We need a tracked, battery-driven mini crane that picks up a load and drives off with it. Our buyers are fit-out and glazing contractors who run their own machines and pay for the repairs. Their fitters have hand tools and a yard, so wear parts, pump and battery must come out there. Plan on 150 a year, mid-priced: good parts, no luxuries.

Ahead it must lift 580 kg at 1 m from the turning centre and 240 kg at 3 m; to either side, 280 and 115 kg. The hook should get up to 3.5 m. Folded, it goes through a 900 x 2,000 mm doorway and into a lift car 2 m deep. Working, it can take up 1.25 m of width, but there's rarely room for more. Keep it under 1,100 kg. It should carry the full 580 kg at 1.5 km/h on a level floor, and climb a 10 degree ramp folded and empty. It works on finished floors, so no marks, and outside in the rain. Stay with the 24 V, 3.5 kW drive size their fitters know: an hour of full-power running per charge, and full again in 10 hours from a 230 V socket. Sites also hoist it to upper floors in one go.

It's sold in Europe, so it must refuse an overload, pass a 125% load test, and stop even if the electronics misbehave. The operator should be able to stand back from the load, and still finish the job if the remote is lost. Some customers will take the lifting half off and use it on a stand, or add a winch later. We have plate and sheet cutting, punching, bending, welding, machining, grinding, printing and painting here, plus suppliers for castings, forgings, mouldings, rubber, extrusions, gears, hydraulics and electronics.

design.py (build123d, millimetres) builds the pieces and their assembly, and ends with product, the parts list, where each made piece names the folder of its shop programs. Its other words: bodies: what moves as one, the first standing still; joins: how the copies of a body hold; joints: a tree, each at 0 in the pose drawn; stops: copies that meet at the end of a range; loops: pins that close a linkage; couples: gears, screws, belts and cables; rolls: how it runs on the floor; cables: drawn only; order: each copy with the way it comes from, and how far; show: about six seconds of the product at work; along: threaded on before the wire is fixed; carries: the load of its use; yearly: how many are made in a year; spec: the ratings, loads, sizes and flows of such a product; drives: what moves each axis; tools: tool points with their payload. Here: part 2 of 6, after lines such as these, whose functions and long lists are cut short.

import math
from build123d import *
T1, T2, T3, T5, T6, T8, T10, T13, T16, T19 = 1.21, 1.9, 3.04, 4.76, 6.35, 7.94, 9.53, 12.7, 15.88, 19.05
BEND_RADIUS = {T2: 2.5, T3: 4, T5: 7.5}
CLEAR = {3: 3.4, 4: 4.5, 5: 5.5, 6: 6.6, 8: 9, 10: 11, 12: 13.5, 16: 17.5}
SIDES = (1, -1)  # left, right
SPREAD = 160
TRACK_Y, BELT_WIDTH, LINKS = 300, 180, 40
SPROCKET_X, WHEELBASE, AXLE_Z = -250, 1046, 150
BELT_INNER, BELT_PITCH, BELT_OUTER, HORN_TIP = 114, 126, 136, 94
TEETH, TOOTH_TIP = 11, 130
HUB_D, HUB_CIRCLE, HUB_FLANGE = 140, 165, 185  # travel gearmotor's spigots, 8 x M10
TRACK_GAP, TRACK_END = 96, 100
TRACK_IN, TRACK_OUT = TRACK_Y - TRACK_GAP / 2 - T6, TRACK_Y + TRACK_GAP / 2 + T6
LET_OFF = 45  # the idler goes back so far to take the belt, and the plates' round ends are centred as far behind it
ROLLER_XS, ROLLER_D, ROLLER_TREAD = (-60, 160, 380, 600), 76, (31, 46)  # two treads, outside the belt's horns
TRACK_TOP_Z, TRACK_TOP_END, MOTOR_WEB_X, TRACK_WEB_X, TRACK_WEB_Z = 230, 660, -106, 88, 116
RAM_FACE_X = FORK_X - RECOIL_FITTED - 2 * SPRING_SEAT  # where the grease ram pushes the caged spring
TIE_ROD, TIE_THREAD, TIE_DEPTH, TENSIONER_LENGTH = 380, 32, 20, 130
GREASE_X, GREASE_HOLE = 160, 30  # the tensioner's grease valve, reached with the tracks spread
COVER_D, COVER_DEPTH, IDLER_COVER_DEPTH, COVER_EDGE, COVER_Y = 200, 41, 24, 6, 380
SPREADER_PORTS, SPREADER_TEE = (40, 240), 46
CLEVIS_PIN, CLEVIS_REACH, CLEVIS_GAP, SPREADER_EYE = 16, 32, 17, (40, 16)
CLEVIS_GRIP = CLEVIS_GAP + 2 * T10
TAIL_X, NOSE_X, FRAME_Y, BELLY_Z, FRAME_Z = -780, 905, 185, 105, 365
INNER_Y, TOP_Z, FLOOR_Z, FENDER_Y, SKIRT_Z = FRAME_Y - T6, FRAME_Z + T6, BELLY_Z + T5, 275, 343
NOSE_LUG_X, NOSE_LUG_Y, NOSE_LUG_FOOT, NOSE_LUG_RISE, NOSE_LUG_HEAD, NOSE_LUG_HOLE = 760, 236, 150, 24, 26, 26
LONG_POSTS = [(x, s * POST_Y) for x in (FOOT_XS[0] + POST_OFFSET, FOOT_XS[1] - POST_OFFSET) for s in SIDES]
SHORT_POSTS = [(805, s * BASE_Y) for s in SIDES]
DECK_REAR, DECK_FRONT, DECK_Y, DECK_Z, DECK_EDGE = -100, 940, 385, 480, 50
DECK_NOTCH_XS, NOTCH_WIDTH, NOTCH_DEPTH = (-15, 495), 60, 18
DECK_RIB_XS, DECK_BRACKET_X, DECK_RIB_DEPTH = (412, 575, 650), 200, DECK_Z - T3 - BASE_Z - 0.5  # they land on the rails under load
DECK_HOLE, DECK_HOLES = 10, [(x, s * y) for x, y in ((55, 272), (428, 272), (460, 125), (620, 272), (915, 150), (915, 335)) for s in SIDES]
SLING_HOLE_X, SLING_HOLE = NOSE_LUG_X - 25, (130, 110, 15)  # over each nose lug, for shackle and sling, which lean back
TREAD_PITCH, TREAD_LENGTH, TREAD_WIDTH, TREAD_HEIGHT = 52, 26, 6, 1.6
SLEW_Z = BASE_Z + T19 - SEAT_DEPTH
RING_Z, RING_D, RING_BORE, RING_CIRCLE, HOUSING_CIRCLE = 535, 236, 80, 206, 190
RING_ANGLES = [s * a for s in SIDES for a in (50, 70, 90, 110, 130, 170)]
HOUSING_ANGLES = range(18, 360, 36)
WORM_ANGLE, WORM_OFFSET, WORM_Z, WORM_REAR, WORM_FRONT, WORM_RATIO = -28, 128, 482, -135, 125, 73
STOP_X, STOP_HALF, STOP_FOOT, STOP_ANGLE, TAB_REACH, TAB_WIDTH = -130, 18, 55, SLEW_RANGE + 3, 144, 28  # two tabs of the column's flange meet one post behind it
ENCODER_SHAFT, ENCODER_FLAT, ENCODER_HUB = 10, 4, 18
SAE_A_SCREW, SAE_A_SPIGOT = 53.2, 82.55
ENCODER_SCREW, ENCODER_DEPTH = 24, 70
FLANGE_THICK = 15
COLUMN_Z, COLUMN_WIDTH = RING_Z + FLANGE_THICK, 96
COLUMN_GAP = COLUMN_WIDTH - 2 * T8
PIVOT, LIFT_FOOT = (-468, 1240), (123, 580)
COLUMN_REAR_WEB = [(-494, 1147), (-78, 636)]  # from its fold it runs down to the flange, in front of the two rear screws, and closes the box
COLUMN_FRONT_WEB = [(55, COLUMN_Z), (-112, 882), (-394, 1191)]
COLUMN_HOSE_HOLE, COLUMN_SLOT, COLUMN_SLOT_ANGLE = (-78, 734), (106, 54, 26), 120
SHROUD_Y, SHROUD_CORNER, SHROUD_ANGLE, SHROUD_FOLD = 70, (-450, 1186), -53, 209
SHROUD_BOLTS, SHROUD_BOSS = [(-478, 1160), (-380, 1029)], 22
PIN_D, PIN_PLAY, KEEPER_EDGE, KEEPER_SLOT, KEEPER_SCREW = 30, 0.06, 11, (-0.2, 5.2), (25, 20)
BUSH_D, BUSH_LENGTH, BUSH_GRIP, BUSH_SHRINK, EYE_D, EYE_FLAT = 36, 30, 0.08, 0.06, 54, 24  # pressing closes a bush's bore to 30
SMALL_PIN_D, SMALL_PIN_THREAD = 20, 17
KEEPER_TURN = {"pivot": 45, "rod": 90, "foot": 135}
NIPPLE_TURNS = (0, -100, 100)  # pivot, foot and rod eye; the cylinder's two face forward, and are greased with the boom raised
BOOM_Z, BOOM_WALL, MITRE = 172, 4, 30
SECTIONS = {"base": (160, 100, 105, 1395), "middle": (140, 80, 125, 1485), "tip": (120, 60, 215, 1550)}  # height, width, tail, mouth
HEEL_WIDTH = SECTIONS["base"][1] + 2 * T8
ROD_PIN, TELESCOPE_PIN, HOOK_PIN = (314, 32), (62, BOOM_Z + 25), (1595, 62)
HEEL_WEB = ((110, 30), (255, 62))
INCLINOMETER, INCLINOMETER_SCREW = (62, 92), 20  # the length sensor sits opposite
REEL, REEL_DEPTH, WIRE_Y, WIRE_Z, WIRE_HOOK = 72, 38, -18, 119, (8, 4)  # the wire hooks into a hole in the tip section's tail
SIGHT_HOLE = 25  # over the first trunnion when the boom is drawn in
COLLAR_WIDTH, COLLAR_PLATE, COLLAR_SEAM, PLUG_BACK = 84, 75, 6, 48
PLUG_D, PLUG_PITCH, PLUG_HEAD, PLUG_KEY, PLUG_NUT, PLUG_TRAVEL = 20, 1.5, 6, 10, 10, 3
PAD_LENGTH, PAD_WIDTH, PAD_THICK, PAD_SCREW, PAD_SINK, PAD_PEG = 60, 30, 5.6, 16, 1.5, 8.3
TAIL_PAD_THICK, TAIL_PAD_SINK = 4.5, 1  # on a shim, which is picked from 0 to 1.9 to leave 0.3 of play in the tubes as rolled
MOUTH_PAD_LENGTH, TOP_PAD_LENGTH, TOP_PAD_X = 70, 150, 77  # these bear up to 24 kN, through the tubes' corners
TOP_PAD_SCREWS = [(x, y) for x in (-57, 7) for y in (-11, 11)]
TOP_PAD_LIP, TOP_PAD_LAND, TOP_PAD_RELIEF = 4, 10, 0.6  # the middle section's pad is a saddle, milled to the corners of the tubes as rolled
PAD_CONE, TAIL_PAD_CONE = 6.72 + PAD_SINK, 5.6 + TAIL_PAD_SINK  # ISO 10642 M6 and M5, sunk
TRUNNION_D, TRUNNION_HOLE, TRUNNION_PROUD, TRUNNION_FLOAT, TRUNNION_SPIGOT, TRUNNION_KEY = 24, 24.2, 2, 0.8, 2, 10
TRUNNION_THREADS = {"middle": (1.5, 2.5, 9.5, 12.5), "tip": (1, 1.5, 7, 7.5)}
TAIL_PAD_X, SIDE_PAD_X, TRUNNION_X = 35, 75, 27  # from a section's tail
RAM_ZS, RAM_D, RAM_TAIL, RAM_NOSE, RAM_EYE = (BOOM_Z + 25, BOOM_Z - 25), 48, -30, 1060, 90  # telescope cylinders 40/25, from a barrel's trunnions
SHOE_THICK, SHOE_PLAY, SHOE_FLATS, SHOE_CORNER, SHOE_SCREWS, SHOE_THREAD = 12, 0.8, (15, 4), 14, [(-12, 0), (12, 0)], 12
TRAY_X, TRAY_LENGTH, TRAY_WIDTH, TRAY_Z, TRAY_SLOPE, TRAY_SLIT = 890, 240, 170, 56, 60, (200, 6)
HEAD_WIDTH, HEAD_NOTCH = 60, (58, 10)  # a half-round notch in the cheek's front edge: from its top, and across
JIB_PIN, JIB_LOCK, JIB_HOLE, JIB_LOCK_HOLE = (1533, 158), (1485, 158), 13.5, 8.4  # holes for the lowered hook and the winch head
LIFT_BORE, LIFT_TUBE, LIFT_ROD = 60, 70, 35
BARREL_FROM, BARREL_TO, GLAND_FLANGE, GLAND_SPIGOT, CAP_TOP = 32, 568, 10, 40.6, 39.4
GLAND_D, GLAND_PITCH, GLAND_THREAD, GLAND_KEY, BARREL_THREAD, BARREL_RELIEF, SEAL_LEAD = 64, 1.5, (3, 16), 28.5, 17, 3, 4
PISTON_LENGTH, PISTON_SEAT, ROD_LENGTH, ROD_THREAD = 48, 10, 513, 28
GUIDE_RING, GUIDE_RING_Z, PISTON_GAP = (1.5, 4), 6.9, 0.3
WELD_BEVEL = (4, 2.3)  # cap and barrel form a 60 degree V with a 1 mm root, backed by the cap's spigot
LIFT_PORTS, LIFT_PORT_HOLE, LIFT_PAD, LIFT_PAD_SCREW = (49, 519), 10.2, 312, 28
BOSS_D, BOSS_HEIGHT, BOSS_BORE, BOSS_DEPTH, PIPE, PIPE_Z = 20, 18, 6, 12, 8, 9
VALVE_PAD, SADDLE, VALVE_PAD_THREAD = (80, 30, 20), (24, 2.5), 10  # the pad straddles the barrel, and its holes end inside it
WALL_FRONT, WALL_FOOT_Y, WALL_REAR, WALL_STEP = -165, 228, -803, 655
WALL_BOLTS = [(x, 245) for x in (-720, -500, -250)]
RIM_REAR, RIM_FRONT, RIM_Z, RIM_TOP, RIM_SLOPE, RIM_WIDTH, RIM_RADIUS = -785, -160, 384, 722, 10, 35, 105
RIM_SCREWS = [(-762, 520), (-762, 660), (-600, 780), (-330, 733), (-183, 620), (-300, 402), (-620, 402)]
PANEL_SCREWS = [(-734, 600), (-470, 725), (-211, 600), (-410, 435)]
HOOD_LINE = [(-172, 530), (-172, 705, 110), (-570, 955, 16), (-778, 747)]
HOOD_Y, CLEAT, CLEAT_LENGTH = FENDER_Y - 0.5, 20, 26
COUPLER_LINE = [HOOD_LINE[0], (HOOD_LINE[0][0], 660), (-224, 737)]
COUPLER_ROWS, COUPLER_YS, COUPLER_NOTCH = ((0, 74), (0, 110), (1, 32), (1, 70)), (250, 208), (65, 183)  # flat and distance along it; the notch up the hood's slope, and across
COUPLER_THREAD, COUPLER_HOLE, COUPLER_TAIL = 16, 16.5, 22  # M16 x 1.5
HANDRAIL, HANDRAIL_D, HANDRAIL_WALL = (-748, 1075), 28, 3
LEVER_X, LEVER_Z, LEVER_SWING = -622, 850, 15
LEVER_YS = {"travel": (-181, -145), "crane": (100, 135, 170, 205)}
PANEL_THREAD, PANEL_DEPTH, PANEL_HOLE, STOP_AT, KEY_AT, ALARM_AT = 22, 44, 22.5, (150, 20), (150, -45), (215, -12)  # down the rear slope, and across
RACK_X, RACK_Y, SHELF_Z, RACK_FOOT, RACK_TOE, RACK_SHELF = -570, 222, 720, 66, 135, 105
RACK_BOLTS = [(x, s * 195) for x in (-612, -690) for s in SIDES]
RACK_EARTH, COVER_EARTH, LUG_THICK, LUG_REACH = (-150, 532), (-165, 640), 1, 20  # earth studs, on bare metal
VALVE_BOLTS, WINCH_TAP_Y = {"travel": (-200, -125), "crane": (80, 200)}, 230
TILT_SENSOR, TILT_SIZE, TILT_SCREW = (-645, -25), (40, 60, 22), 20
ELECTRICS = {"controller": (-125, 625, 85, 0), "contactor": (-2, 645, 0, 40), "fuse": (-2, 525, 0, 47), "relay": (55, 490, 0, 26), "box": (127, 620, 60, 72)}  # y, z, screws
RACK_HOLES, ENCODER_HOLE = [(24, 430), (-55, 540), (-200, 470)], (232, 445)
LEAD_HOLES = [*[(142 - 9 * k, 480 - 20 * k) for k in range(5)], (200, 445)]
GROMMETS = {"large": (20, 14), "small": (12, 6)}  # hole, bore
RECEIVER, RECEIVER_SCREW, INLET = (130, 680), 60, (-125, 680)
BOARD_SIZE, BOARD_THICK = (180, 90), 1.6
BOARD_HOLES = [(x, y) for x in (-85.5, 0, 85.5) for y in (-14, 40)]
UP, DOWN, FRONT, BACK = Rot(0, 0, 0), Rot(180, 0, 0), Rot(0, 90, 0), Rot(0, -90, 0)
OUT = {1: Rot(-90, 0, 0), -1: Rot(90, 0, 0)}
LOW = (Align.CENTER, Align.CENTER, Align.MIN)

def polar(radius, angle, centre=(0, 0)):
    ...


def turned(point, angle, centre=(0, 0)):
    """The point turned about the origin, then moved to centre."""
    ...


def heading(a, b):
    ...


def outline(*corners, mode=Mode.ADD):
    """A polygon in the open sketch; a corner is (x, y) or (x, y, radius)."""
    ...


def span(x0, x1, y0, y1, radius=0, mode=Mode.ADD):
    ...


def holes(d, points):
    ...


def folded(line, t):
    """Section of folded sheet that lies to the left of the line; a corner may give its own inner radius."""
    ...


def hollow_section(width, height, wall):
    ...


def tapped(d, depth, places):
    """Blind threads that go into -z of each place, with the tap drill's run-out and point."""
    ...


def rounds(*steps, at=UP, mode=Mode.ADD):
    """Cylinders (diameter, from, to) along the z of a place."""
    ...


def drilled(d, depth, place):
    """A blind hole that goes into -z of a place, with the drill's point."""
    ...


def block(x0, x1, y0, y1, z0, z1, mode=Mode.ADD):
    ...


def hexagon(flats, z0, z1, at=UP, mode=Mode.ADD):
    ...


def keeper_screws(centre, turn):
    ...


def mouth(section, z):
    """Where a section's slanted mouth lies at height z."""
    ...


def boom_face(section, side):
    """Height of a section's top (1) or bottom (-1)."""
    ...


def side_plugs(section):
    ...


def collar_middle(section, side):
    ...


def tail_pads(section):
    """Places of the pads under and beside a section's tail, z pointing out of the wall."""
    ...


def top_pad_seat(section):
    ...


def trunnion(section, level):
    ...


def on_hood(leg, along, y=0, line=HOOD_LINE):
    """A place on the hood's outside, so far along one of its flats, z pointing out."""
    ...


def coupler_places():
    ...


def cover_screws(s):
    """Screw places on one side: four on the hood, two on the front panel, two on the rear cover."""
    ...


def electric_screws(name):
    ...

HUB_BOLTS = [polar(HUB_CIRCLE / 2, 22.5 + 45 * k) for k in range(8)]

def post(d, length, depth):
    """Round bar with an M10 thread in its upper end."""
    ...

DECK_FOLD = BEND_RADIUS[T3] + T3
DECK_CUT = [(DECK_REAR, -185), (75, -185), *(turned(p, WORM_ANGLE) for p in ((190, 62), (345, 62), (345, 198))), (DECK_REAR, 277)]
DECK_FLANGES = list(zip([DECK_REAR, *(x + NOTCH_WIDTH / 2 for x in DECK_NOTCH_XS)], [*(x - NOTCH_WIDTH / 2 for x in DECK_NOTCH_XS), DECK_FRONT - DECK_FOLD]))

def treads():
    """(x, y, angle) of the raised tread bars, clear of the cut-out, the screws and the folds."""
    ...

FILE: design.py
def make_deck(tread=True):
    with BuildPart() as bar:
        with BuildSketch():
            Rectangle(TREAD_LENGTH + 2 * TREAD_HEIGHT, TREAD_WIDTH + 2 * TREAD_HEIGHT)
        extrude(amount=TREAD_HEIGHT, taper=45)
    with BuildPart() as part:
        with BuildSketch():
            span(DECK_REAR, DECK_FRONT - DECK_FOLD, DECK_FOLD - DECK_Y, DECK_Y - DECK_FOLD)
            outline(*DECK_CUT, mode=Mode.SUBTRACT)
            with Locations(*[(x, s * DECK_Y) for x in DECK_NOTCH_XS for s in SIDES]):
                Rectangle(NOTCH_WIDTH, 2 * NOTCH_DEPTH, mode=Mode.SUBTRACT)
            holes(CLEAR[10], LONG_POSTS + SHORT_POSTS)
            holes(DECK_HOLE, DECK_HOLES)
            with Locations(*[(SLING_HOLE_X, s * NOSE_LUG_Y) for s in SIDES]):
                RectangleRounded(*SLING_HOLE, mode=Mode.SUBTRACT)
        extrude(amount=-T3)
        for start, end in DECK_FLANGES:
            with BuildSketch(Plane.YZ.offset(start)):
                folded([(DECK_Y, -DECK_EDGE), (DECK_Y, 0), (DECK_Y - NOTCH_DEPTH, 0)], T3)
                folded([(NOTCH_DEPTH - DECK_Y, 0), (-DECK_Y, 0), (-DECK_Y, -DECK_EDGE)], T3)
            extrude(amount=end - start)
        with BuildSketch(Plane.XZ):
            folded([(DECK_FRONT, -DECK_EDGE), (DECK_FRONT, 0), (DECK_FRONT - NOTCH_DEPTH, 0)], T3)
        extrude(amount=DECK_Y - DECK_FOLD, both=True)
        if tread:
            bars = [Pos(x, y) * Rot(0, 0, a) for x, y, a in treads()]
            with Locations(*bars):
                add(bar.part, clean=False)
            with Locations(*[Pos(0, 0, -T3) * p for p in bars]):
                add(bar.part, clean=False, mode=Mode.SUBTRACT)
    return part.part


RIB_END = [(372, 0), (372, -20), (195, -DECK_RIB_DEPTH), (138, -DECK_RIB_DEPTH)]


def make_deck_rib():
    with BuildPart() as part:
        with BuildSketch():
            outline(*RIB_END, (110, -35), (-110, -35), *[(-y, z) for y, z in RIB_END[::-1]])
        extrude(amount=T5)
    return part.part


def make_deck_bracket():
    with BuildPart() as part:
        with BuildSketch():
            outline(*RIB_END, (RIB_END[-1][0], 0))
        extrude(amount=T5)
    return part.part


# ---------------------------------------------------------------- column

FLANGE_JIG = [turned((13 - TAB_REACH, s * (STOP_HALF + TAB_WIDTH / 2)), -s * STOP_ANGLE) for s in SIDES]
FLANGE_SEAT_D = RING_D + 6


def make_column_flange():
    with BuildPart() as part:
        with BuildSketch(Plane.XY.offset(FLANGE_THICK)):
            Circle(RING_D / 2)
            for s in SIDES:
                with Locations(Rot(0, 0, -s * STOP_ANGLE) * Pos(25 - TAB_REACH, s * (STOP_HALF + TAB_WIDTH / 2))):
                    RectangleRounded(50, TAB_WIDTH, 3)
            holes(RING_BORE, [(0, 0)])
            holes(CLEAR[12], [polar(RING_CIRCLE / 2, a) for a in RING_ANGLES])
            holes(CLEAR[6], FLANGE_JIG)
        extrude(amount=-T16)
        rounds((FLANGE_SEAT_D, -2, 0), mode=Mode.SUBTRACT)
    return part.part


def column_cheek(left):
    with BuildPart() as part:
        with BuildSketch():
            outline((-100, COLUMN_Z), (199, COLUMN_Z, 33), (-400, 1206, 30), (-432, 1276, 34), (-504, 1276, 34), (-504, 1151, 60), (-100, 655, 80))
            holes(EYE_D + 0.4, [PIVOT])
            holes(PIN_D, [LIFT_FOOT])
            holes(CLEAR[6], SHROUD_BOLTS)  # for the welding jig's pins
            if left:
                holes(8, keeper_screws(LIFT_FOOT, KEEPER_TURN["foot"]))
                with Locations(COLUMN_HOSE_HOLE):
                    RectangleRounded(*COLUMN_SLOT, rotation=COLUMN_SLOT_ANGLE, mode=Mode.SUBTRACT)
        extrude(amount=T8)
    return part.part


def make_left_column_cheek():
    return column_cheek(True)


def make_right_column_cheek():
    return column_cheek(False)


def make_column_rear_web():
    foot = (COLUMN_REAR_WEB[-1][0], COLUMN_Z)
    with BuildPart() as part:
        with BuildSketch(Plane.XZ):
            folded([*COLUMN_REAR_WEB, foot], T5)
        extrude(amount=COLUMN_GAP / 2, both=True)
    return part.part


def make_column_front_web():
    foot = (COLUMN_FRONT_WEB[0][0] - 1.1, COLUMN_Z + T5 * math.cos(math.radians(180 - heading(*COLUMN_FRONT_WEB[:2]))))
    with BuildPart() as part:
        with BuildSketch(Plane.XZ):
            folded([foot, *COLUMN_FRONT_WEB[1:]], T5)
        extrude(amount=COLUMN_GAP / 2, both=True)
    return part.part


def eye(length, turn, flat):
    """Bush housing along z, with a grease hole so far round from +x and, for a cylinder's end, a weld seat at -x."""
    half = length / 2
    with BuildPart() as part:
        with BuildSketch(Plane.XZ):
            outline((BUSH_D / 2 + 0.6, -half), (EYE_D / 2 - 1, -half), (EYE_D / 2, 1 - half), (EYE_D / 2, half - 1), (EYE_D / 2 - 1, half),
                    (BUSH_D / 2 + 0.6, half), (BUSH_D / 2, half - 0.6), (BUSH_D / 2, 0.6 - half))
        revolve(axis=Axis.Z)
        rounds((6, 0, EYE_D), at=Rot(0, 0, turn) * FRONT, mode=Mode.SUBTRACT)
        if flat:
            split(bisect_by=Plane.YZ.offset(-EYE_FLAT))
    return part.part


LONG_EYE, SHORT_EYE = SECTIONS["base"][1] - 1, COLUMN_GAP - 1.12


def make_pivot_tube():
    return eye(LONG_EYE, NIPPLE_TURNS[0], False)


def make_bush():
    inside, outside = (PIN_D + BUSH_SHRINK) / 2, (BUSH_D + BUSH_GRIP) / 2
    with BuildPart() as part:
        with BuildSketch(Plane.XZ):
            outline((inside + 0.5, 0), (outside, 0), (outside, -BUSH_LENGTH + 1.5), (outside - 0.5, -BUSH_LENGTH), (inside + 0.5, -BUSH_LENGTH),
                    (inside, 0.5 - BUSH_LENGTH), (inside, -0.5))
        revolve(axis=Axis.Z)
    return part.part


def main_pin(grip):
    """Hardened where the bushes run; the head and the keeper's slot stay soft."""
    r = (PIN_D - PIN_PLAY) / 2
    with BuildPart() as part:
        with BuildSketch(Plane.XZ):
            outline((0, -5.5), (19, -5.5), (20, -4.5), (20, -0.5), (r, -0.5), (r, grip + 8), (r - 1, grip + 9), (0, grip + 9))
        revolve(axis=Axis.Z)
        block(KEEPER_EDGE, PIN_D, -PIN_D, PIN_D, grip + KEEPER_SLOT[0], grip + KEEPER_SLOT[1], Mode.SUBTRACT)
    return part.part


def make_boom_pin():
    return main_pin(HEEL_WIDTH)


def make_foot_pin():
    return main_pin(COLUMN_WIDTH)


def make_keeper():
    with BuildPart() as part:
        with BuildSketch():
            span(KEEPER_EDGE + 0.3, 37, -31, 31, 4)
            holes(CLEAR[8], keeper_screws((0, 0), 0))
        extrude(amount=T5)
    return part.part


def make_shroud_boss():
    return post(SHROUD_BOSS, SHROUD_Y - COLUMN_WIDTH / 2, 0)


SHROUD_HOLES = [turned((x - SHROUD_CORNER[0], z - SHROUD_CORNER[1]), -SHROUD_ANGLE) for x, z in SHROUD_BOLTS]


def make_right_shroud():
    """Drawn with x along its fold and z outward."""
    with BuildPart() as part:
        with BuildSketch():
            outline((-80, -84, 5), (177, -116, 5), (231, -38, 5), (SHROUD_FOLD, -10), (-6, -10), (-6, 48, 4), (-50, 48, 15), (-74, 20, 15))
            holes(CLEAR[10], SHROUD_HOLES)
        extrude(amount=T2)
        with BuildSketch(Plane.YZ):
            folded([(-10, 0), (0, 0), polar(28, -45)], T2)
        extrude(amount=SHROUD_FOLD)
    return part.part


def make_left_shroud():
    with BuildPart() as part:
        add(mirror(make_right_shroud(), Plane.XY, mode=Mode.PRIVATE))
    return part.part


# ---------------------------------------------------------------- lift cylinder

GLAND_CORE = round(GLAND_D - 1.08 * GLAND_PITCH, 1)


def make_lift_barrel():  # drawn tube, honed to H8 once its pad and bosses are welded on; a cone behind the thread leads the seals in
    bore, relief, shoulder = LIFT_BORE / 2, BARREL_TO - BARREL_THREAD, BARREL_TO - BARREL_THREAD - BARREL_RELIEF
    with BuildPart() as part:
        with BuildSketch(Plane.XZ):
            outline((bore, BARREL_FROM), (LIFT_TUBE / 2 - WELD_BEVEL[0], BARREL_FROM), (LIFT_TUBE / 2, BARREL_FROM + WELD_BEVEL[1]), (LIFT_TUBE / 2, BARREL_TO), (GLAND_D / 2, BARREL_TO),
                    (GLAND_D / 2, relief), (GLAND_D / 2 + 0.15, relief), (GLAND_D / 2 + 0.15, shoulder), (GLAND_CORE / 2, shoulder), (bore, shoulder - SEAL_LEAD))
        revolve(axis=Axis.Z)
        for z in LIFT_PORTS:
            rounds((LIFT_PORT_HOLE, 0, LIFT_TUBE), at=Pos(0, 0, z) * FRONT, mode=Mode.SUBTRACT)
    return part.part


def make_lift_cap():
    spigot = LIFT_BORE / 2 - 0.1
    with BuildPart() as part:
        with BuildSketch(Plane.XZ):
            outline((0, EYE_FLAT), (LIFT_TUBE / 2 - 2, EYE_FLAT), (LIFT_TUBE / 2, EYE_FLAT + 2), (LIFT_TUBE / 2, BARREL_FROM - WELD_BEVEL[1]), (LIFT_TUBE / 2 - WELD_BEVEL[0], BARREL_FROM),
                    (spigot, BARREL_FROM), (spigot, CAP_TOP - 1), (spigot - 1, CAP_TOP), (0, CAP_TOP))
        revolve(axis=Axis.Z)
    return part.part


def make_foot_eye():
    return eye(SHORT_EYE, NIPPLE_TURNS[1], True)


def make_rod_eye():
    return eye(LONG_EYE, NIPPLE_TURNS[2], True)


O_RING_Z, ROD_SEAL_Z = -31, -14  # grooves in the gland
WIPER_Z, WIPER_GROOVE, WIPER_SHOULDER, WIPER_HEIGHT = 3, (43, 5), 40.5, 8  # ISO 6195-A; the lip stands out past the opened shoulder


def make_gland():
    bore, spigot, neck, (start, end), shoulder = LIFT_ROD / 2 + 0.05, LIFT_BORE / 2 - 0.04, GLAND_D / 2 - 1, GLAND_THREAD, WIPER_SHOULDER / 2
    with BuildPart() as part:
        with BuildSketch(Plane.XZ):
            outline((bore + 0.5, -GLAND_SPIGOT), (spigot - 1, -GLAND_SPIGOT), (spigot, 2 - GLAND_SPIGOT), (spigot, -end - 2), (GLAND_D / 2, -end), (GLAND_D / 2, -start), (neck, -start), (neck, 0),
                    (LIFT_TUBE / 2, 0), (LIFT_TUBE / 2, GLAND_FLANGE - 1), (LIFT_TUBE / 2 - 1, GLAND_FLANGE), (shoulder + 0.5, GLAND_FLANGE), (shoulder, GLAND_FLANGE - 0.5),
                    (shoulder, WIPER_Z), (bore, WIPER_Z), (bore, 0.5 - GLAND_SPIGOT))
            span(27.6, LIFT_BORE, O_RING_Z - 2.075, O_RING_Z + 2.075, mode=Mode.SUBTRACT)
            span(0, 21.5, ROD_SEAL_Z - 3, ROD_SEAL_Z + 3, mode=Mode.SUBTRACT)
            span(0, WIPER_GROOVE[0] / 2, WIPER_Z, WIPER_Z + WIPER_GROOVE[1], mode=Mode.SUBTRACT)
        revolve(axis=Axis.Z)
        for s in SIDES:
            drilled(5, 5, Pos(s * GLAND_KEY, 0, GLAND_FLANGE))  # for a pin spanner
    return part.part


PISTON_RING_Z, ROD_LEAD = PISTON_LENGTH - 4.5, (1, 2)  # O-ring between piston and rod


def make_piston():
    r, seat, middle = LIFT_BORE / 2 - PISTON_GAP, LIFT_ROD / 2 + 0.03, PISTON_LENGTH / 2
    with BuildPart() as part:
        with BuildSketch(Plane.XZ):
            outline((13, 0), (24, 0), (25, 1), (25, 12), (r - 1, 12), (r, 13), (r, PISTON_LENGTH - 13), (r - 1, PISTON_LENGTH - 12), (25, PISTON_LENGTH - 12),
                    (25, PISTON_LENGTH - 1), (24, PISTON_LENGTH), (seat + 0.5, PISTON_LENGTH), (seat, PISTON_LENGTH - 0.5), (seat, PISTON_LENGTH - PISTON_SEAT),
                    (CLEAR[16] / 2, PISTON_LENGTH - PISTON_SEAT), (CLEAR[16] / 2, 17), (13, 17))
            span(25.5, LIFT_BORE, middle - 3, middle + 3, mode=Mode.SUBTRACT)
            for s in SIDES:
                span(LIFT_BORE / 2 - GUIDE_RING[0] - 0.03, LIFT_BORE, middle + s * GUIDE_RING_Z - 2.075, middle + s * GUIDE_RING_Z + 2.075, mode=Mode.SUBTRACT)
            span(0, 20, PISTON_RING_Z - 2.075, PISTON_RING_Z + 2.075, mode=Mode.SUBTRACT)
        revolve(axis=Axis.Z)
    return part.part


def make_lift_rod():
    with BuildPart() as part:
        with BuildSketch(Plane.XZ):
            outline((0, 0), (LIFT_ROD / 2 - ROD_LEAD[0], 0), (LIFT_ROD / 2, ROD_LEAD[1]), (LIFT_ROD / 2, ROD_LENGTH), (0, ROD_LENGTH))
        revolve(axis=Axis.Z)
        tapped(16, ROD_THREAD, [DOWN])
    return part.part


def make_port_boss():  # an elbow; its pipe is brazed into the cross hole
    r = BOSS_D / 2
    with BuildPart() as part:
        with BuildSketch(Plane.XZ):
            outline((0, -3), (5, -3), (5, 0), (r, 0), (r, BOSS_HEIGHT - 1), (r - 1, BOSS_HEIGHT), (0, BOSS_HEIGHT))
        revolve(axis=Axis.Z)
        drilled(BOSS_BORE, BOSS_DEPTH + 3, Pos(0, 0, -3) * DOWN)
        drilled(PIPE, r - 2, Pos(r, 0, PIPE_Z) * FRONT)
    return part.part


def make_valve_pad():
    length, width, height = VALVE_PAD
    with BuildPart() as part:
        with BuildSketch():
            Rectangle(length, width)
        extrude(amount=-height)
        with BuildSketch(Plane.XY.offset(-height)):
            Rectangle(length, SADDLE[0])
        extrude(amount=SADDLE[1], mode=Mode.SUBTRACT)
        tapped(8, VALVE_PAD_THREAD, [Pos(s * LIFT_PAD_SCREW, 0) for s in SIDES])
    return part.part


# ---------------------------------------------------------------- boom

def boom_tube(section):
    height, width, tail, end = SECTIONS[section]
    with BuildPart() as part:
        with BuildSketch(Plane.YZ.offset(tail)):
            with Locations((0, BOOM_Z)):
                hollow_section(width, height, BOOM_WALL)
        extrude(amount=end - tail + height)
        split(bisect_by=Plane((end, 0, BOOM_Z), z_dir=(1, 0, math.tan(math.radians(MITRE)))), keep=Keep.BOTTOM)
        through = lambda d, place: rounds((d, -BOOM_WALL - 1, 1), at=place, mode=Mode.SUBTRACT)
        if section != "tip":
            for x, z in side_plugs(section):
                for s in SIDES:
                    through(PLUG_D + 1, Pos(x, s * width / 2, z) * OUT[s])
            through(PLUG_D + 1, Pos(collar_middle(section, 1), 0, boom_face(section, 1)))
            for s in SIDES:
                through(CLEAR[8], Pos(collar_middle(section, -1) + s * PAD_SCREW, 0, boom_face(section, -1)) * DOWN)
        if section != "base":
            for screw in TOP_PAD_SCREWS:
                through(6, top_pad_seat(section) * Pos(*screw))
            for s in SIDES:
                for place in tail_pads(section):
                    through(5, place * Pos(s * PAD_SCREW, 0))
                for z in RAM_ZS[section == "tip":]:
                    through(TRUNNION_HOLE, Pos(tail + TRUNNION_X, s * width / 2, z) * OUT[s])
        for s in SIDES:
            for d, (x, z) in {"base": [(SIGHT_HOLE, trunnion("middle", 0))], "tip": [(JIB_HOLE, JIB_PIN), (JIB_LOCK_HOLE, JIB_LOCK)]}.get(section, []):
                through(d, Pos(x, s * width / 2, z) * OUT[s])
        if section == "tip":
            through(WIRE_HOOK[1], Pos(tail + WIRE_HOOK[0], WIRE_Y, boom_face(section, -1)) * DOWN)
    return part.part


def make_base_boom():
    return boom_tube("base")


def make_middle_boom():
    return boom_tube("middle")


def make_tip_boom():
    return boom_tube("tip")


def make_heel_plate():
    with BuildPart() as part:
        with BuildSketch():
            outline((-59, -67, 35), (190, 48, 150), (325, -15, 35), (400, 92, 60), (660, 172, 12), (350, 242, 100), (100, 244, 30), (33, 215, 15))
            with Locations((255, 150)):
                SlotCenterToCenter(188, 50, mode=Mode.SUBTRACT)
            holes(PIN_D, [(0, 0), ROD_PIN])
            holes(SMALL_PIN_D, [TELESCOPE_PIN])
            holes(SIGHT_HOLE, [trunnion("middle", 0)])
            holes(8, keeper_screws((0, 0), KEEPER_TURN["pivot"]) + keeper_screws(ROD_PIN, KEEPER_TURN["rod"]))
            holes(CLEAR[6], [(INCLINOMETER[0], INCLINOMETER[1] + s * INCLINOMETER_SCREW) for s in SIDES])
        extrude(amount=T8)
    return part.part


def make_heel_back():
    with BuildPart() as part:
        with BuildSketch(Plane.XZ):
            folded([(102, 241), (36, 212), (-4, 90)], T3)
        extrude(amount=SECTIONS["base"][1] / 2, both=True)
    return part.part


def make_heel_web():
    length = math.dist(*HEEL_WEB)
    with BuildPart() as part:
        with BuildSketch():
            span(0, length, -SECTIONS["base"][1] / 2, SECTIONS["base"][1] / 2)
            with Locations((length / 2, 0)):
                SlotOverall(46, 28, mode=Mode.SUBTRACT)
        extrude(amount=T5)
    return part.part


def make_winch_tray():
    fold, x, y = BEND_RADIUS[T3] + T3, TRAY_LENGTH / 2, TRAY_WIDTH / 2
    rise = boom_face("base", -1) - TRAY_Z
    slope = math.radians(TRAY_SLOPE)
    lip = polar((rise - T3 * math.cos(slope)) / math.sin(slope), TRAY_SLOPE, (x, 0))
    wing = (rise - 2 * fold) / math.tan(slope)
    with BuildPart() as part:
        with BuildSketch(Plane.XZ):
            folded([(-lip[0], lip[1]), (-x, 0), (x, 0), lip], T3)
        extrude(amount=y - fold, both=True)
        with BuildSketch(Plane.YZ):
            folded([(-y, rise), (-y, 0), (y, 0), (y, rise)], T3)
        extrude(amount=x - fold, both=True)
        for s in SIDES:
            with BuildSketch(Plane.XZ.offset(s * (y - T3 / 2))):
                outline((fold - x, 2 * fold), (x - fold, 2 * fold), (x - fold + wing, rise), (fold - x - wing, rise))
            extrude(amount=T3 / 2, both=True)
        with BuildSketch():
            SlotOverall(*TRAY_SLIT)
        extrude(amount=T3, mode=Mode.SUBTRACT)
    return part.part


def collar_side(section):
    low, high = BOOM_Z + COLLAR_SEAM / 2, boom_face(section, 1) + T8
    with BuildPart() as part:
        with BuildSketch():
            outline((mouth(section, low) - COLLAR_WIDTH, low, 2), (mouth(section, low), low, 2), (mouth(section, high), high, 2), (mouth(section, high) - COLLAR_WIDTH, high, 2))
            holes(PLUG_D, side_plugs(section)[:1])
        extrude(amount=T8)
    return part.part


def collar_plate(section, side):
    with BuildPart() as part:
        with BuildSketch():
            Rectangle(COLLAR_PLATE, SECTIONS[section][1])
            if side > 0:
                holes(PLUG_D, [(0, 0)])
            else:
                holes(8, [(s * PAD_SCREW, 0) for s in SIDES])
        extrude(amount=T8)
    return part.part


def make_base_collar_side():
    return collar_side("base")


def make_base_collar_top():
    return collar_plate("base", 1)


def make_base_collar_bottom():
    return collar_plate("base", -1)


def make_middle_collar_side():
    return collar_side("middle")


def make_middle_collar_top():
    return collar_plate("middle", 1)


def make_middle_collar_bottom():
    return collar_plate("middle", -1)


PLUG_LENGTH = PLUG_TRAVEL + PLUG_NUT + T8 + BOOM_WALL + PAD_THICK
PLUG_THREAD = (PLUG_TRAVEL, 2 * PLUG_TRAVEL + PLUG_NUT + 8)


def make_slide_plug():
    """Screwed in until it touches the section inside, backed off a quarter turn, and locked by its nut."""
    r, (start, end) = PLUG_D / 2, PLUG_THREAD
    with BuildPart() as part:
        with BuildSketch(Plane.XZ):
            outline((0, -PLUG_LENGTH), (8, -PLUG_LENGTH), (8.8, 0.8 - PLUG_LENGTH), (8.8, -end - 1.2), (r, -end), (r, -start), (8.8, -start), (8.8, 0), (15, 0),
                    (15, PLUG_HEAD - 1.5), (13.5, PLUG_HEAD), (0, PLUG_HEAD))
        revolve(axis=Axis.Z)
        for s in SIDES:
            drilled(4, 3, Pos(s * PLUG_KEY, 0, PLUG_HEAD))  # for a pin spanner
    return part.part


def mouth_pad(carried):  # lies under the next section, pegged by the tips of two bolts
    with BuildPart() as part:
        with BuildSketch():
            RectangleRounded(MOUTH_PAD_LENGTH, SECTIONS[carried][1] - 2 * BOOM_WALL, 4)
            holes(PAD_PEG, [(s * PAD_SCREW, 0) for s in SIDES])
        extrude(amount=PAD_THICK)
    return part.part


def make_base_mouth_pad():
    return mouth_pad("middle")


def make_middle_mouth_pad():
    return mouth_pad("tip")


def screwed_pad(length, width, screws, thick=PAD_THICK, d=6, cone=PAD_CONE):
    with BuildPart() as part:
        with BuildSketch():
            RectangleRounded(length, width, 4)
        extrude(amount=thick)
        with Locations(*[(x, y, thick) for x, y in screws]):
            CounterSinkHole(CLEAR[d] / 2, cone, counter_sink_angle=90)
    return part.part


def make_tail_pad():
    return screwed_pad(PAD_LENGTH, PAD_WIDTH, [(s * PAD_SCREW, 0) for s in SIDES], TAIL_PAD_THICK, 5, TAIL_PAD_CONE)


def make_tail_shim():
    with BuildPart() as part:
        with BuildSketch():
            RectangleRounded(PAD_LENGTH, PAD_WIDTH, 4)
            holes(CLEAR[5], [(s * PAD_SCREW, 0) for s in SIDES])
        extrude(amount=T1)
    return part.part


def trunnion_pin(section):
    """Its shoulder is drawn tight into a seat of the cylinder's block, and its plain shank bears in the tube's wall."""
    r, length, (pitch, start, end, _) = TRUNNION_D / 2 - 0.015, TRUNNION_PROUD + BOOM_WALL + TRUNNION_FLOAT + TRUNNION_SPIGOT, TRUNNION_THREADS[section]
    neck = 10 - 0.8 * pitch
    with BuildPart() as part:
        with BuildSketch(Plane.XZ):
            outline((0, -end), (9, -end), (10, 1 - end), (10, -start), (neck, -start), (neck, 0), (r, 0), (r, length - 0.5), (r - 0.5, length), (0, length))
        revolve(axis=Axis.Z)
        hexagon(TRUNNION_KEY, -end, length, mode=Mode.SUBTRACT)
    return part.part


def make_trunnion_pin():
    return trunnion_pin("middle")


def make_tip_trunnion_pin():
    return trunnion_pin("tip")


def barrel_shoe(*half):
    """Guides a telescope barrel's free end in the tip section; its origin lies on the barrel's axis, with y up."""
    with BuildPart() as part:
        with BuildSketch():
            outline(*half, *[(-x, *rest) for x, *rest in half[::-1]])
        extrude(amount=SHOE_THICK)
        with Locations(*[(*p, SHOE_THICK) for p in SHOE_SCREWS]):
            CounterSinkHole(CLEAR[6] / 2, PAD_CONE, counter_sink_angle=90)
    return part.part


def shoe_room(level):
    """Half width, bottom and top of the tip section's inside, from a barrel's axis and less the play."""
    wall = BOOM_WALL + SHOE_PLAY
    return SECTIONS["tip"][1] / 2 - wall, boom_face("tip", -1) + wall - RAM_ZS[level], boom_face("tip", 1) - wall - RAM_ZS[level]


def make_first_barrel_shoe():  # slides on the second barrel; its cut corners pass the tips of the pads' screws
    (side, _, top), low, (foot, ridge) = shoe_room(0), RAM_ZS[1] + RAM_D / 2 + SHOE_PLAY - RAM_ZS[0], SHOE_FLATS
    return barrel_shoe((foot, low, 2), (side, low + SHOE_CORNER, 2), (side, top - SHOE_CORNER, 2), (ridge, top, 2))


def make_second_barrel_shoe():
    side, low, top = shoe_room(1)
    return barrel_shoe((side, low, 8), (side, top, 8))


def make_middle_top_pad():  # its lips sit on the middle section's corners, and its two lands slide beside the base boom's webs
    height, width, *_ = SECTIONS["middle"]
    across = SECTIONS["base"][1] - 4 * BOOM_WALL
    with BuildPart() as part:
        with BuildSketch(Plane.XY.offset(-TOP_PAD_LIP)):
            RectangleRounded(TOP_PAD_LENGTH, across, 2)
        extrude(amount=TOP_PAD_LIP + PAD_THICK)
        with BuildSketch(Plane.YZ):
            with Locations((0, -height / 2)):
                RectangleRounded(width, height, 2 * BOOM_WALL)
            span(TOP_PAD_LAND - across / 2, across / 2 - TOP_PAD_LAND, PAD_THICK - TOP_PAD_RELIEF, PAD_THICK)
        extrude(amount=TOP_PAD_LENGTH / 2, both=True, mode=Mode.SUBTRACT)
        with Locations(*[(x, y, PAD_THICK) for x, y in TOP_PAD_SCREWS]):
            CounterSinkHole(CLEAR[6] / 2, PAD_CONE, counter_sink_angle=90)
    return part.part


def make_tip_top_pad():
    return screwed_pad(TOP_PAD_LENGTH, SECTIONS["tip"][1] - 4 * BOOM_WALL, TOP_PAD_SCREWS)


def make_head_cheek():
    top, bottom = boom_face("tip", 1) + 2, boom_face("tip", -1)
    brow, nose = (mouth("tip", top) + 8, top), polar(37, -12, HOOK_PIN)
    with BuildPart() as part:
        with BuildSketch():
            outline((mouth("tip", top) - HEAD_WIDTH, top, 2), (mouth("tip", bottom) - HEAD_WIDTH + 8, bottom - 10, 60), (*polar(37, -102, HOOK_PIN), 25),
                    (*nose, 25), (*brow, 2))
            holes(HEAD_NOTCH[1], [polar(HEAD_NOTCH[0], heading(brow, nose), brow)])
            holes(SMALL_PIN_D, [HOOK_PIN])
            holes(JIB_HOLE, [JIB_PIN])
        extrude(amount=T6)
    return part.part


def make_head_plate():
    height, width = SECTIONS["tip"][:2]
    with BuildPart() as part:
        with BuildSketch():
            Rectangle(height / math.cos(math.radians(MITRE)) - 6, width)
        extrude(amount=T5)
    return part.part


HEAD_GRIP = SECTIONS["tip"][1] + 2 * T6


def small_pin(grip):
    r, half = (SMALL_PIN_D - PIN_PLAY) / 2, grip / 2 + 0.3
    with BuildPart() as part:
        with BuildSketch(Plane.XZ):
            outline((0, -half), (r - 0.8, -half), (r, 0.8 - half), (r, half - 0.8), (r - 0.8, half), (0, half))
        revolve(axis=Axis.Z)
        tapped(10, SMALL_PIN_THREAD, [Pos(0, 0, half), Pos(0, 0, -half) * DOWN])
    return part.part


def make_telescope_pin():
    return small_pin(HEEL_WIDTH)


def make_hook_pin():
    return small_pin(HEAD_GRIP)


# ---------------------------------------------------------------- hood

def rim_corners(inset):
    slope = math.radians(RIM_SLOPE)
    top = lambda x: RIM_TOP + (RIM_FRONT - x) * math.tan(slope) - inset / math.cos(slope)
    rear, front, radius = RIM_REAR + inset, RIM_FRONT - inset, RIM_RADIUS - inset
    return [(rear, RIM_Z + inset, radius), (front, RIM_Z + inset, 5), (front, top(front), radius), (rear, top(rear), radius)]

def make_right_hood_wall():
    """The hood's side and the handrail's bracket in one; its foot folds inward."""
    fold = TOP_Z + BEND_RADIUS[T5] + T5 + 5
    with BuildPart() as part:
        with BuildSketch():
            outline((WALL_REAR, fold, 5), (WALL_FRONT, fold), (WALL_FRONT, 706, 95), (-655, 1006, 150), (-728, 1112, 35), (-792, 1112, 35), (-757, 940, 60),
                    (-664, 866, 6), (TAIL_X, 750, 40), (TAIL_X, WALL_STEP, 6), (WALL_REAR, WALL_STEP, 12))
            outline(*rim_corners(RIM_WIDTH + 30), mode=Mode.SUBTRACT)
            holes(CLEAR[6], RIM_SCREWS)
            holes(6, PANEL_SCREWS)
            holes(CLEAR[10], [HANDRAIL])
        extrude(amount=T5)
        with BuildSketch(Plane.YZ.offset(TAIL_X)):
            folded([(fold, T5), (TOP_Z, T5), (TOP_Z, WALL_FOOT_Y - FENDER_Y)], T5)
        extrude(amount=WALL_FRONT - TAIL_X)
        for x, y in WALL_BOLTS:
            rounds((CLEAR[8], -1, T5 + 1), at=Pos(x, TOP_Z, y - FENDER_Y) * OUT[1], mode=Mode.SUBTRACT)
    return part.part


def make_left_hood_wall():
    with BuildPart() as part:
        add(mirror(make_right_hood_wall(), Plane.XY, mode=Mode.PRIVATE))
    return part.part


def make_hood_rim():
    with BuildPart() as part:
        with BuildSketch():
            outline(*rim_corners(0))
            outline(*rim_corners(RIM_WIDTH), mode=Mode.SUBTRACT)
            holes(6, RIM_SCREWS)
        extrude(amount=T10)
    return part.part


def make_side_panel():
    with BuildPart() as part:
        with BuildSketch():
            outline(*rim_corners(RIM_WIDTH + 2))
            holes(CLEAR[6], PANEL_SCREWS)
        extrude(amount=T2)
    return part.part


def make_cleat():
    with BuildPart() as part:
        with BuildSketch(Plane.XY.offset(-T2)):
            Rectangle(CLEAT_LENGTH, CLEAT)
            holes(6, [(0, 0)])
        extrude(amount=-CLEAT)
    return part.part


LEVER_SLOT = (HOOD_LINE[2][0] - LEVER_X) * math.sqrt(2)


def make_hood():
    with BuildPart() as part:
        with BuildSketch(Plane.XZ):
            folded(HOOD_LINE, T2)
        extrude(amount=HOOD_Y, both=True)
        for place in [p for s in SIDES for p in cover_screws(s)[:4]]:
            rounds((CLEAR[6] + 0.9, -T2 - 1, 1), at=place, mode=Mode.SUBTRACT)
        with BuildSketch(Plane(on_hood(2, 0))):
            with Locations(*[(-LEVER_SLOT, y) for ys in LEVER_YS.values() for y in ys]):
                SlotOverall(76, 22)
            with Locations(*[(-along, y) for along, y in (STOP_AT, KEY_AT, ALARM_AT)]):
                Circle(PANEL_HOLE / 2)
        extrude(amount=-T2, mode=Mode.SUBTRACT)
        with BuildSketch(Plane(on_hood(1, *COUPLER_NOTCH)).offset(5)):
            span(0, 300, 0, 100)
        extrude(amount=-300, mode=Mode.SUBTRACT)
    return part.part


def make_coupler_bracket():  # fills the hood's notch, so that the hood lifts off past the couplers
    with BuildPart() as part:
        with BuildSketch(Plane.XZ.offset(-FENDER_Y)):
            folded(COUPLER_LINE, T3)
        extrude(amount=FENDER_Y - COUPLER_NOTCH[1] - 1)
        for place in coupler_places():
            rounds((COUPLER_HOLE, -T3 - 1, 1), at=place, mode=Mode.SUBTRACT)
    return part.part


def panel_outline(top):
    """Across the hood, notched for the walls' feet."""
    half = [(WALL_FOOT_Y - 2, TOP_Z + 1), (WALL_FOOT_Y - 2, RIM_Z + 2), (HOOD_Y, RIM_Z + 2), (HOOD_Y, top)]
    outline(*half, *[(-y, z) for y, z in half[::-1]])


def make_front_panel():
    with BuildPart() as part:
        with BuildSketch():
            panel_outline(HOOD_LINE[0][1] + 10)
            holes(CLEAR[6] + 0.9, [(p.position.Y, p.position.Z) for s in SIDES for p in cover_screws(s)[4:6]])
            holes(GROMMETS["small"][0], [ENCODER_HOLE])
        extrude(amount=T2)
    return part.part


def make_rear_cover():
    with BuildPart() as part:
        with BuildSketch():
            panel_outline(HOOD_LINE[3][1] - 1)
            holes(CLEAR[6] + 0.9, [(p.position.Y, p.position.Z) for s in SIDES for p in cover_screws(s)[6:]])
            holes(CLEAR[6], [COVER_EARTH, *[(RECEIVER[0] + s * RECEIVER_SCREW, RECEIVER[1]) for s in SIDES]])
            holes(PANEL_HOLE, [RECEIVER, INLET])
            with Locations((0, 510)), GridLocations(140, 22, 3, 8):
                SlotOverall(110, 8, mode=Mode.SUBTRACT)
        extrude(amount=T2)
    return part.part


def make_handrail():
    with BuildPart() as part:
        with BuildSketch():
            Circle(HANDRAIL_D / 2)
            holes(HANDRAIL_D - 2 * HANDRAIL_WALL, [(0, 0)])
        extrude(amount=FENDER_Y - 4, both=True)
    return part.part


def make_handrail_end():
    spigot = HANDRAIL_D / 2 - HANDRAIL_WALL - 0.2
    with BuildPart() as part:
        with BuildSketch(Plane.XZ):
            outline((5, 0), (HANDRAIL_D / 2, 0), (HANDRAIL_D / 2, -4), (spigot, -4), (spigot, -19), (spigot - 1, -20), (5, -20))
        revolve(axis=Axis.Z)
    return part.part


def make_equipment_rack():
    with BuildPart() as part:
        with BuildSketch(Plane.XZ):
            folded([(RACK_X - RACK_FOOT, TOP_Z), (RACK_X, TOP_Z), (RACK_X, SHELF_Z), (RACK_X - RACK_SHELF, SHELF_Z)], T5)
        extrude(amount=RACK_Y, both=True)
        for s in SIDES:
            block(RACK_X - RACK_TOE, RACK_X - RACK_FOOT, *sorted((s * 165, s * RACK_Y)), TOP_Z, TOP_Z + T5)
        for x, y in RACK_BOLTS:
            rounds((CLEAR[8], -1, T5 + 1), at=Pos(x, y, TOP_Z), mode=Mode.SUBTRACT)
        for y in [y for ys in VALVE_BOLTS.values() for y in ys]:
            rounds((CLEAR[8], -T5 - 1, 1), at=Pos(LEVER_X, y, SHELF_Z), mode=Mode.SUBTRACT)
        for s in SIDES:
            rounds((6, -T5 - 1, 1), at=Pos(TILT_SENSOR[0], TILT_SENSOR[1] + s * TILT_SCREW, SHELF_Z), mode=Mode.SUBTRACT)
        with BuildSketch(Plane.YZ.offset(RACK_X)):
            with Locations(RACK_EARTH, *[p for name in ELECTRICS for p in electric_screws(name)]):
                Circle(3)
            for size, points in (("large", RACK_HOLES), ("small", LEAD_HOLES)):
                with Locations(*points):
                    Circle(GROMMETS[size][0] / 2)
        extrude(amount=-T5, mode=Mode.SUBTRACT)
    return part.part


def make_rack_cheek():
    with BuildPart() as part:
        with BuildSketch():
            outline((RACK_X - RACK_TOE, TOP_Z + 1), (RACK_X, TOP_Z + 1), (RACK_X, SHELF_Z), (RACK_X - RACK_SHELF, SHELF_Z), (RACK_X - RACK_SHELF, SHELF_Z - 10),
                    (RACK_X - 50, SHELF_Z - 80, 60), (RACK_X - 60, TOP_Z + 130, 60), (RACK_X - RACK_TOE, TOP_Z + 15))
        extrude(amount=T3)
    return part.part


def make_limiter_board():
    with BuildPart() as part:
        with BuildSketch():
            RectangleRounded(*BOARD_SIZE, 3)
            holes(3.2, BOARD_HOLES)
        extrude(amount=BOARD_THICK)
    return part.part


# ---------------------------------------------------------------- bought units

BELT_LENGTH = 2 * WHEELBASE + 2 * math.pi * BELT_PITCH


def on_belt(s):
    """A place on the belt, s along it from the sprocket's rear, with y outward and its origin on the wheels' centre line."""
    quarter = math.pi * BELT_PITCH / 2
    s = (s + quarter) % BELT_LENGTH
    back, s = divmod(s, BELT_LENGTH / 2)
    place = Rot(0, 0, 180 - math.degrees(s / BELT_PITCH)) if s < 2 * quarter else Pos(s - 2 * quarter, 0)
    return Pos(WHEELBASE, 0) * Rot(0, 0, 180) * place if back else place


def make_track_belt():
    link = BELT_LENGTH / LINKS
    with BuildPart() as lug:
        with BuildSketch(Plane.XY.offset(13)):
            outline((-19, BELT_OUTER - 2), (19, BELT_OUTER - 2), (9, AXLE_Z), (-9, AXLE_Z))
        extrude(amount=BELT_WIDTH / 2 - 13)
    with BuildPart() as horn:
        with BuildSketch(Plane.XY.offset(15)):
            outline((-15, BELT_INNER + 1), (-6, HORN_TIP), (6, HORN_TIP), (15, BELT_INNER + 1))
        extrude(amount=14)
    with BuildPart() as part:
        with BuildSketch():
            with Locations((WHEELBASE / 2, 0)):
                SlotCenterToCenter(WHEELBASE, 2 * BELT_OUTER)
                SlotCenterToCenter(WHEELBASE, 2 * BELT_INNER, mode=Mode.SUBTRACT)
        extrude(amount=BELT_WIDTH / 2, both=True)
        with BuildSketch():
            with Locations((WHEELBASE / 2, 0)):
                SlotCenterToCenter(WHEELBASE, 2 * TOOTH_TIP)
        extrude(amount=10, both=True, mode=Mode.SUBTRACT)  # the teeth's channel, without the steel cores that bridge it
        with Locations(*[on_belt(k * link) * Pos(0, BELT_PITCH) for k in range(LINKS)]):
            Box(38, 36, 16, mode=Mode.SUBTRACT)
        with Locations(*[on_belt((k + 0.5) * link + 8 * s) * Rot(0, 90 - 90 * s, 0) for k in range(LINKS) for s in SIDES]):
            add(lug.part)
        with Locations(*[on_belt((k + 0.5) * link) * Rot(0, 90 - 90 * s, 0) for k in range(LINKS) for s in SIDES]):
            add(horn.part)
    return part.part


MOTOR_SEAT, HUB_SEAT, TRAVEL_PORT = T16 - TRACK_GAP / 2, -T19 / 2, (66, 14, -66)


def make_travel_motor():
    """z points outward from the track's middle."""
    with BuildPart() as part:
        rounds((110, -96, MOTOR_SEAT - 8), (HUB_D, MOTOR_SEAT - 8, MOTOR_SEAT), (HUB_FLANGE, MOTOR_SEAT, MOTOR_SEAT + 11), (90, MOTOR_SEAT, 50))
        block(0, 58, -30, 30, -90, -44)
        for s in SIDES:
            hexagon(19, 58, TRAVEL_PORT[0], Pos(0, s * TRAVEL_PORT[1], TRAVEL_PORT[2]) * FRONT)
        with Locations(*HUB_BOLTS):
            Hole(5)
    return part.part


def make_travel_hub():
    end = COVER_Y - T2 - TRACK_Y
    with BuildPart() as part:
        rounds((HUB_FLANGE, HUB_SEAT - 11, HUB_SEAT), (HUB_D, HUB_SEAT, end))
        rounds((90.1, -30, 50.3), mode=Mode.SUBTRACT)
        with Locations(*HUB_BOLTS):
            Hole(5)
        tapped(10, 18, [Pos(0, 0, end)])
    return part.part


def make_roller_axle():
    with BuildPart() as part:
        rounds((22, -TRACK_GAP / 2, TRACK_GAP / 2), (30, -6, 6))
        tapped(10, 18, [Pos(0, 0, TRACK_GAP / 2), Pos(0, 0, -TRACK_GAP / 2) * DOWN])
    return part.part


def make_roller():
    half = TRACK_GAP / 2
    with BuildPart() as part:
        rounds((34, 1 - half, half - 1), *[(ROLLER_D, *sorted(s * y for y in ROLLER_TREAD)) for s in SIDES])
        rounds((22.08, -half, half), (30.4, -6.2, 6.2), mode=Mode.SUBTRACT)
    return part.part


def make_tensioner():
    with BuildPart() as part:
        rounds((16, -36, 0), (50, 0, TENSIONER_LENGTH))
        valve = Pos(0, 0, GREASE_X - TRACK_WEB_X - T13) * OUT[-1]
        hexagon(11, 20, 27, valve)
        rounds((6.5, 27, 31), at=valve)
        rounds((28.1, 20, TENSIONER_LENGTH), mode=Mode.SUBTRACT)
    return part.part


def make_tensioner_rod():
    with BuildPart() as part:
        rounds((28, TRACK_WEB_X + T13 + 20 + LET_OFF - RAM_FACE_X, 0))
        tapped(16, TIE_DEPTH + 4, [UP])
    return part.part


SPREADER_LENGTH = INNER_Y + TRACK_IN - 2 * CLEVIS_REACH


def spreader_eye(place):
    """A spherical eye across x, with a neck toward +z of its place."""
    d, half = SPREADER_EYE[0], SPREADER_EYE[1] / 2
    rounds((d, -half, half), at=place * FRONT)
    with Locations(place):
        Box(2 * half, 22, 26, align=LOW)
    rounds((CLEVIS_PIN + 0.06, -half, half), at=place * FRONT, mode=Mode.SUBTRACT)


def make_spread_barrel():
    with BuildPart() as part:
        rounds((50, 24, 268))
        spreader_eye(UP)
        for z in SPREADER_PORTS:
            hexagon(17, 20, SPREADER_TEE, Pos(0, 0, z) * OUT[-1])
        rounds((40, 44, 74 + SPREAD), (22.08, 74, 268), mode=Mode.SUBTRACT)
    return part.part


def make_spread_rod():
    with BuildPart() as part:
        rounds((39.92, 44, 74), (22, 74, SPREADER_LENGTH - 24))
        spreader_eye(Pos(0, 0, SPREADER_LENGTH) * DOWN)
    return part.part


def make_clevis_pin():
    groove = -CLEVIS_GRIP - 0.3
    with BuildPart() as part:
        with BuildSketch(Plane.XZ):
            outline((0, groove - 6), (7, groove - 6), (CLEVIS_PIN / 2, groove - 5), (CLEVIS_PIN / 2, 0), (12.5, 0), (12.5, 4.5), (0, 4.5))
            span(6, CLEVIS_PIN, groove - 1.35, groove, mode=Mode.SUBTRACT)
        revolve(axis=Axis.Z)
    return part.part


ON_WORM = Pos(0, WORM_OFFSET, WORM_Z) * FRONT
MOTOR_EARS = [polar(SAE_A_SCREW, a) for a in (60, 240)]


def make_slew_housing():
    """Drawn with x along the worm."""
    with BuildPart() as part:
        rounds((250, SLEW_Z, 505))
        rounds((68, WORM_REAR, WORM_FRONT), (100, WORM_FRONT - 22, WORM_FRONT), at=ON_WORM)
        for x, y in MOTOR_EARS:
            rounds((30, WORM_FRONT - 22, WORM_FRONT), at=ON_WORM * Pos(x, y))
        for a in range(150, 391, 40):
            rounds((20, SLEW_Z + 3, 500), at=Pos(*polar(124, a)))
        rounds((RING_BORE, 400, 520), (220, 466, 498), (170.1, 466, 520), mode=Mode.SUBTRACT)
        rounds((39, -60, 60), (30.06, WORM_REAR + 14, WORM_FRONT), (ENCODER_SHAFT + 0.2, WORM_REAR, 0), (SAE_A_SPIGOT + 0.1, WORM_FRONT - 7, WORM_FRONT), at=ON_WORM, mode=Mode.SUBTRACT)
        tapped(12, 22, [Pos(*polar(HOUSING_CIRCLE / 2, a - WORM_ANGLE), SLEW_Z) * DOWN for a in HOUSING_ANGLES])
        for x, y in MOTOR_EARS:
            rounds((12, WORM_FRONT - 22, WORM_FRONT), at=ON_WORM * Pos(x, y), mode=Mode.SUBTRACT)
        tapped(6, 12, [ON_WORM * Pos(0, s * ENCODER_SCREW, WORM_REAR) * DOWN for s in SIDES])
    return part.part


def make_slew_ring():
    with BuildPart() as part:
        rounds((216, 466.1, 497.9), (170, 497, RING_Z - 20), (RING_D, RING_Z - 20, RING_Z))
        rounds((RING_BORE, 400, RING_Z), mode=Mode.SUBTRACT)
        for a in RING_ANGLES:
            rounds((12, RING_Z - 20, RING_Z), at=Pos(*polar(RING_CIRCLE / 2, a)), mode=Mode.SUBTRACT)
    return part.part


def make_slew_worm():
    with BuildPart() as part:
        rounds((38, -59.8, 59.8), (30, WORM_REAR + 16, WORM_FRONT - 10), (ENCODER_SHAFT, WORM_REAR - ENCODER_HUB, 0))
        block(-10, 10, ENCODER_FLAT, 10, WORM_REAR - ENCODER_HUB, WORM_REAR, Mode.SUBTRACT)
        rounds((25, WORM_FRONT - 45, WORM_FRONT), mode=Mode.SUBTRACT)
        block(0, 20, -4, 4, WORM_FRONT - 45, WORM_FRONT, Mode.SUBTRACT)
    return part.part


SLEW_PORTS = (70, 100)


def make_slew_motor():  # SAE A flange
    with BuildPart() as part:
        rounds((SAE_A_SPIGOT, -6, 0), (96, 0, 14), (72, 14, 50), (84, 50, 130), (92, 130, 205))
        for x, y in MOTOR_EARS:
            rounds((30, 0, 14), at=Pos(x, y))
        block(-58, 0, -30, 30, 52, 118)
        for z in SLEW_PORTS:
            hexagon(19, 38, 50, Pos(0, 0, z) * FRONT)
            hexagon(22, 58, 70, Pos(0, 0, z) * BACK)
        rounds((25.06, -6, 60), (40.4, 59.8, 90.2), mode=Mode.SUBTRACT)
        for x, y in MOTOR_EARS:
            rounds((CLEAR[12], 0, 14), at=Pos(x, y), mode=Mode.SUBTRACT)
    return part.part


def make_slew_motor_shaft():
    with BuildPart() as part:
        rounds((25, -43, 60), (40, 60, 90))
        block(0, 14.4, -4, 4, -43, -17)
    return part.part
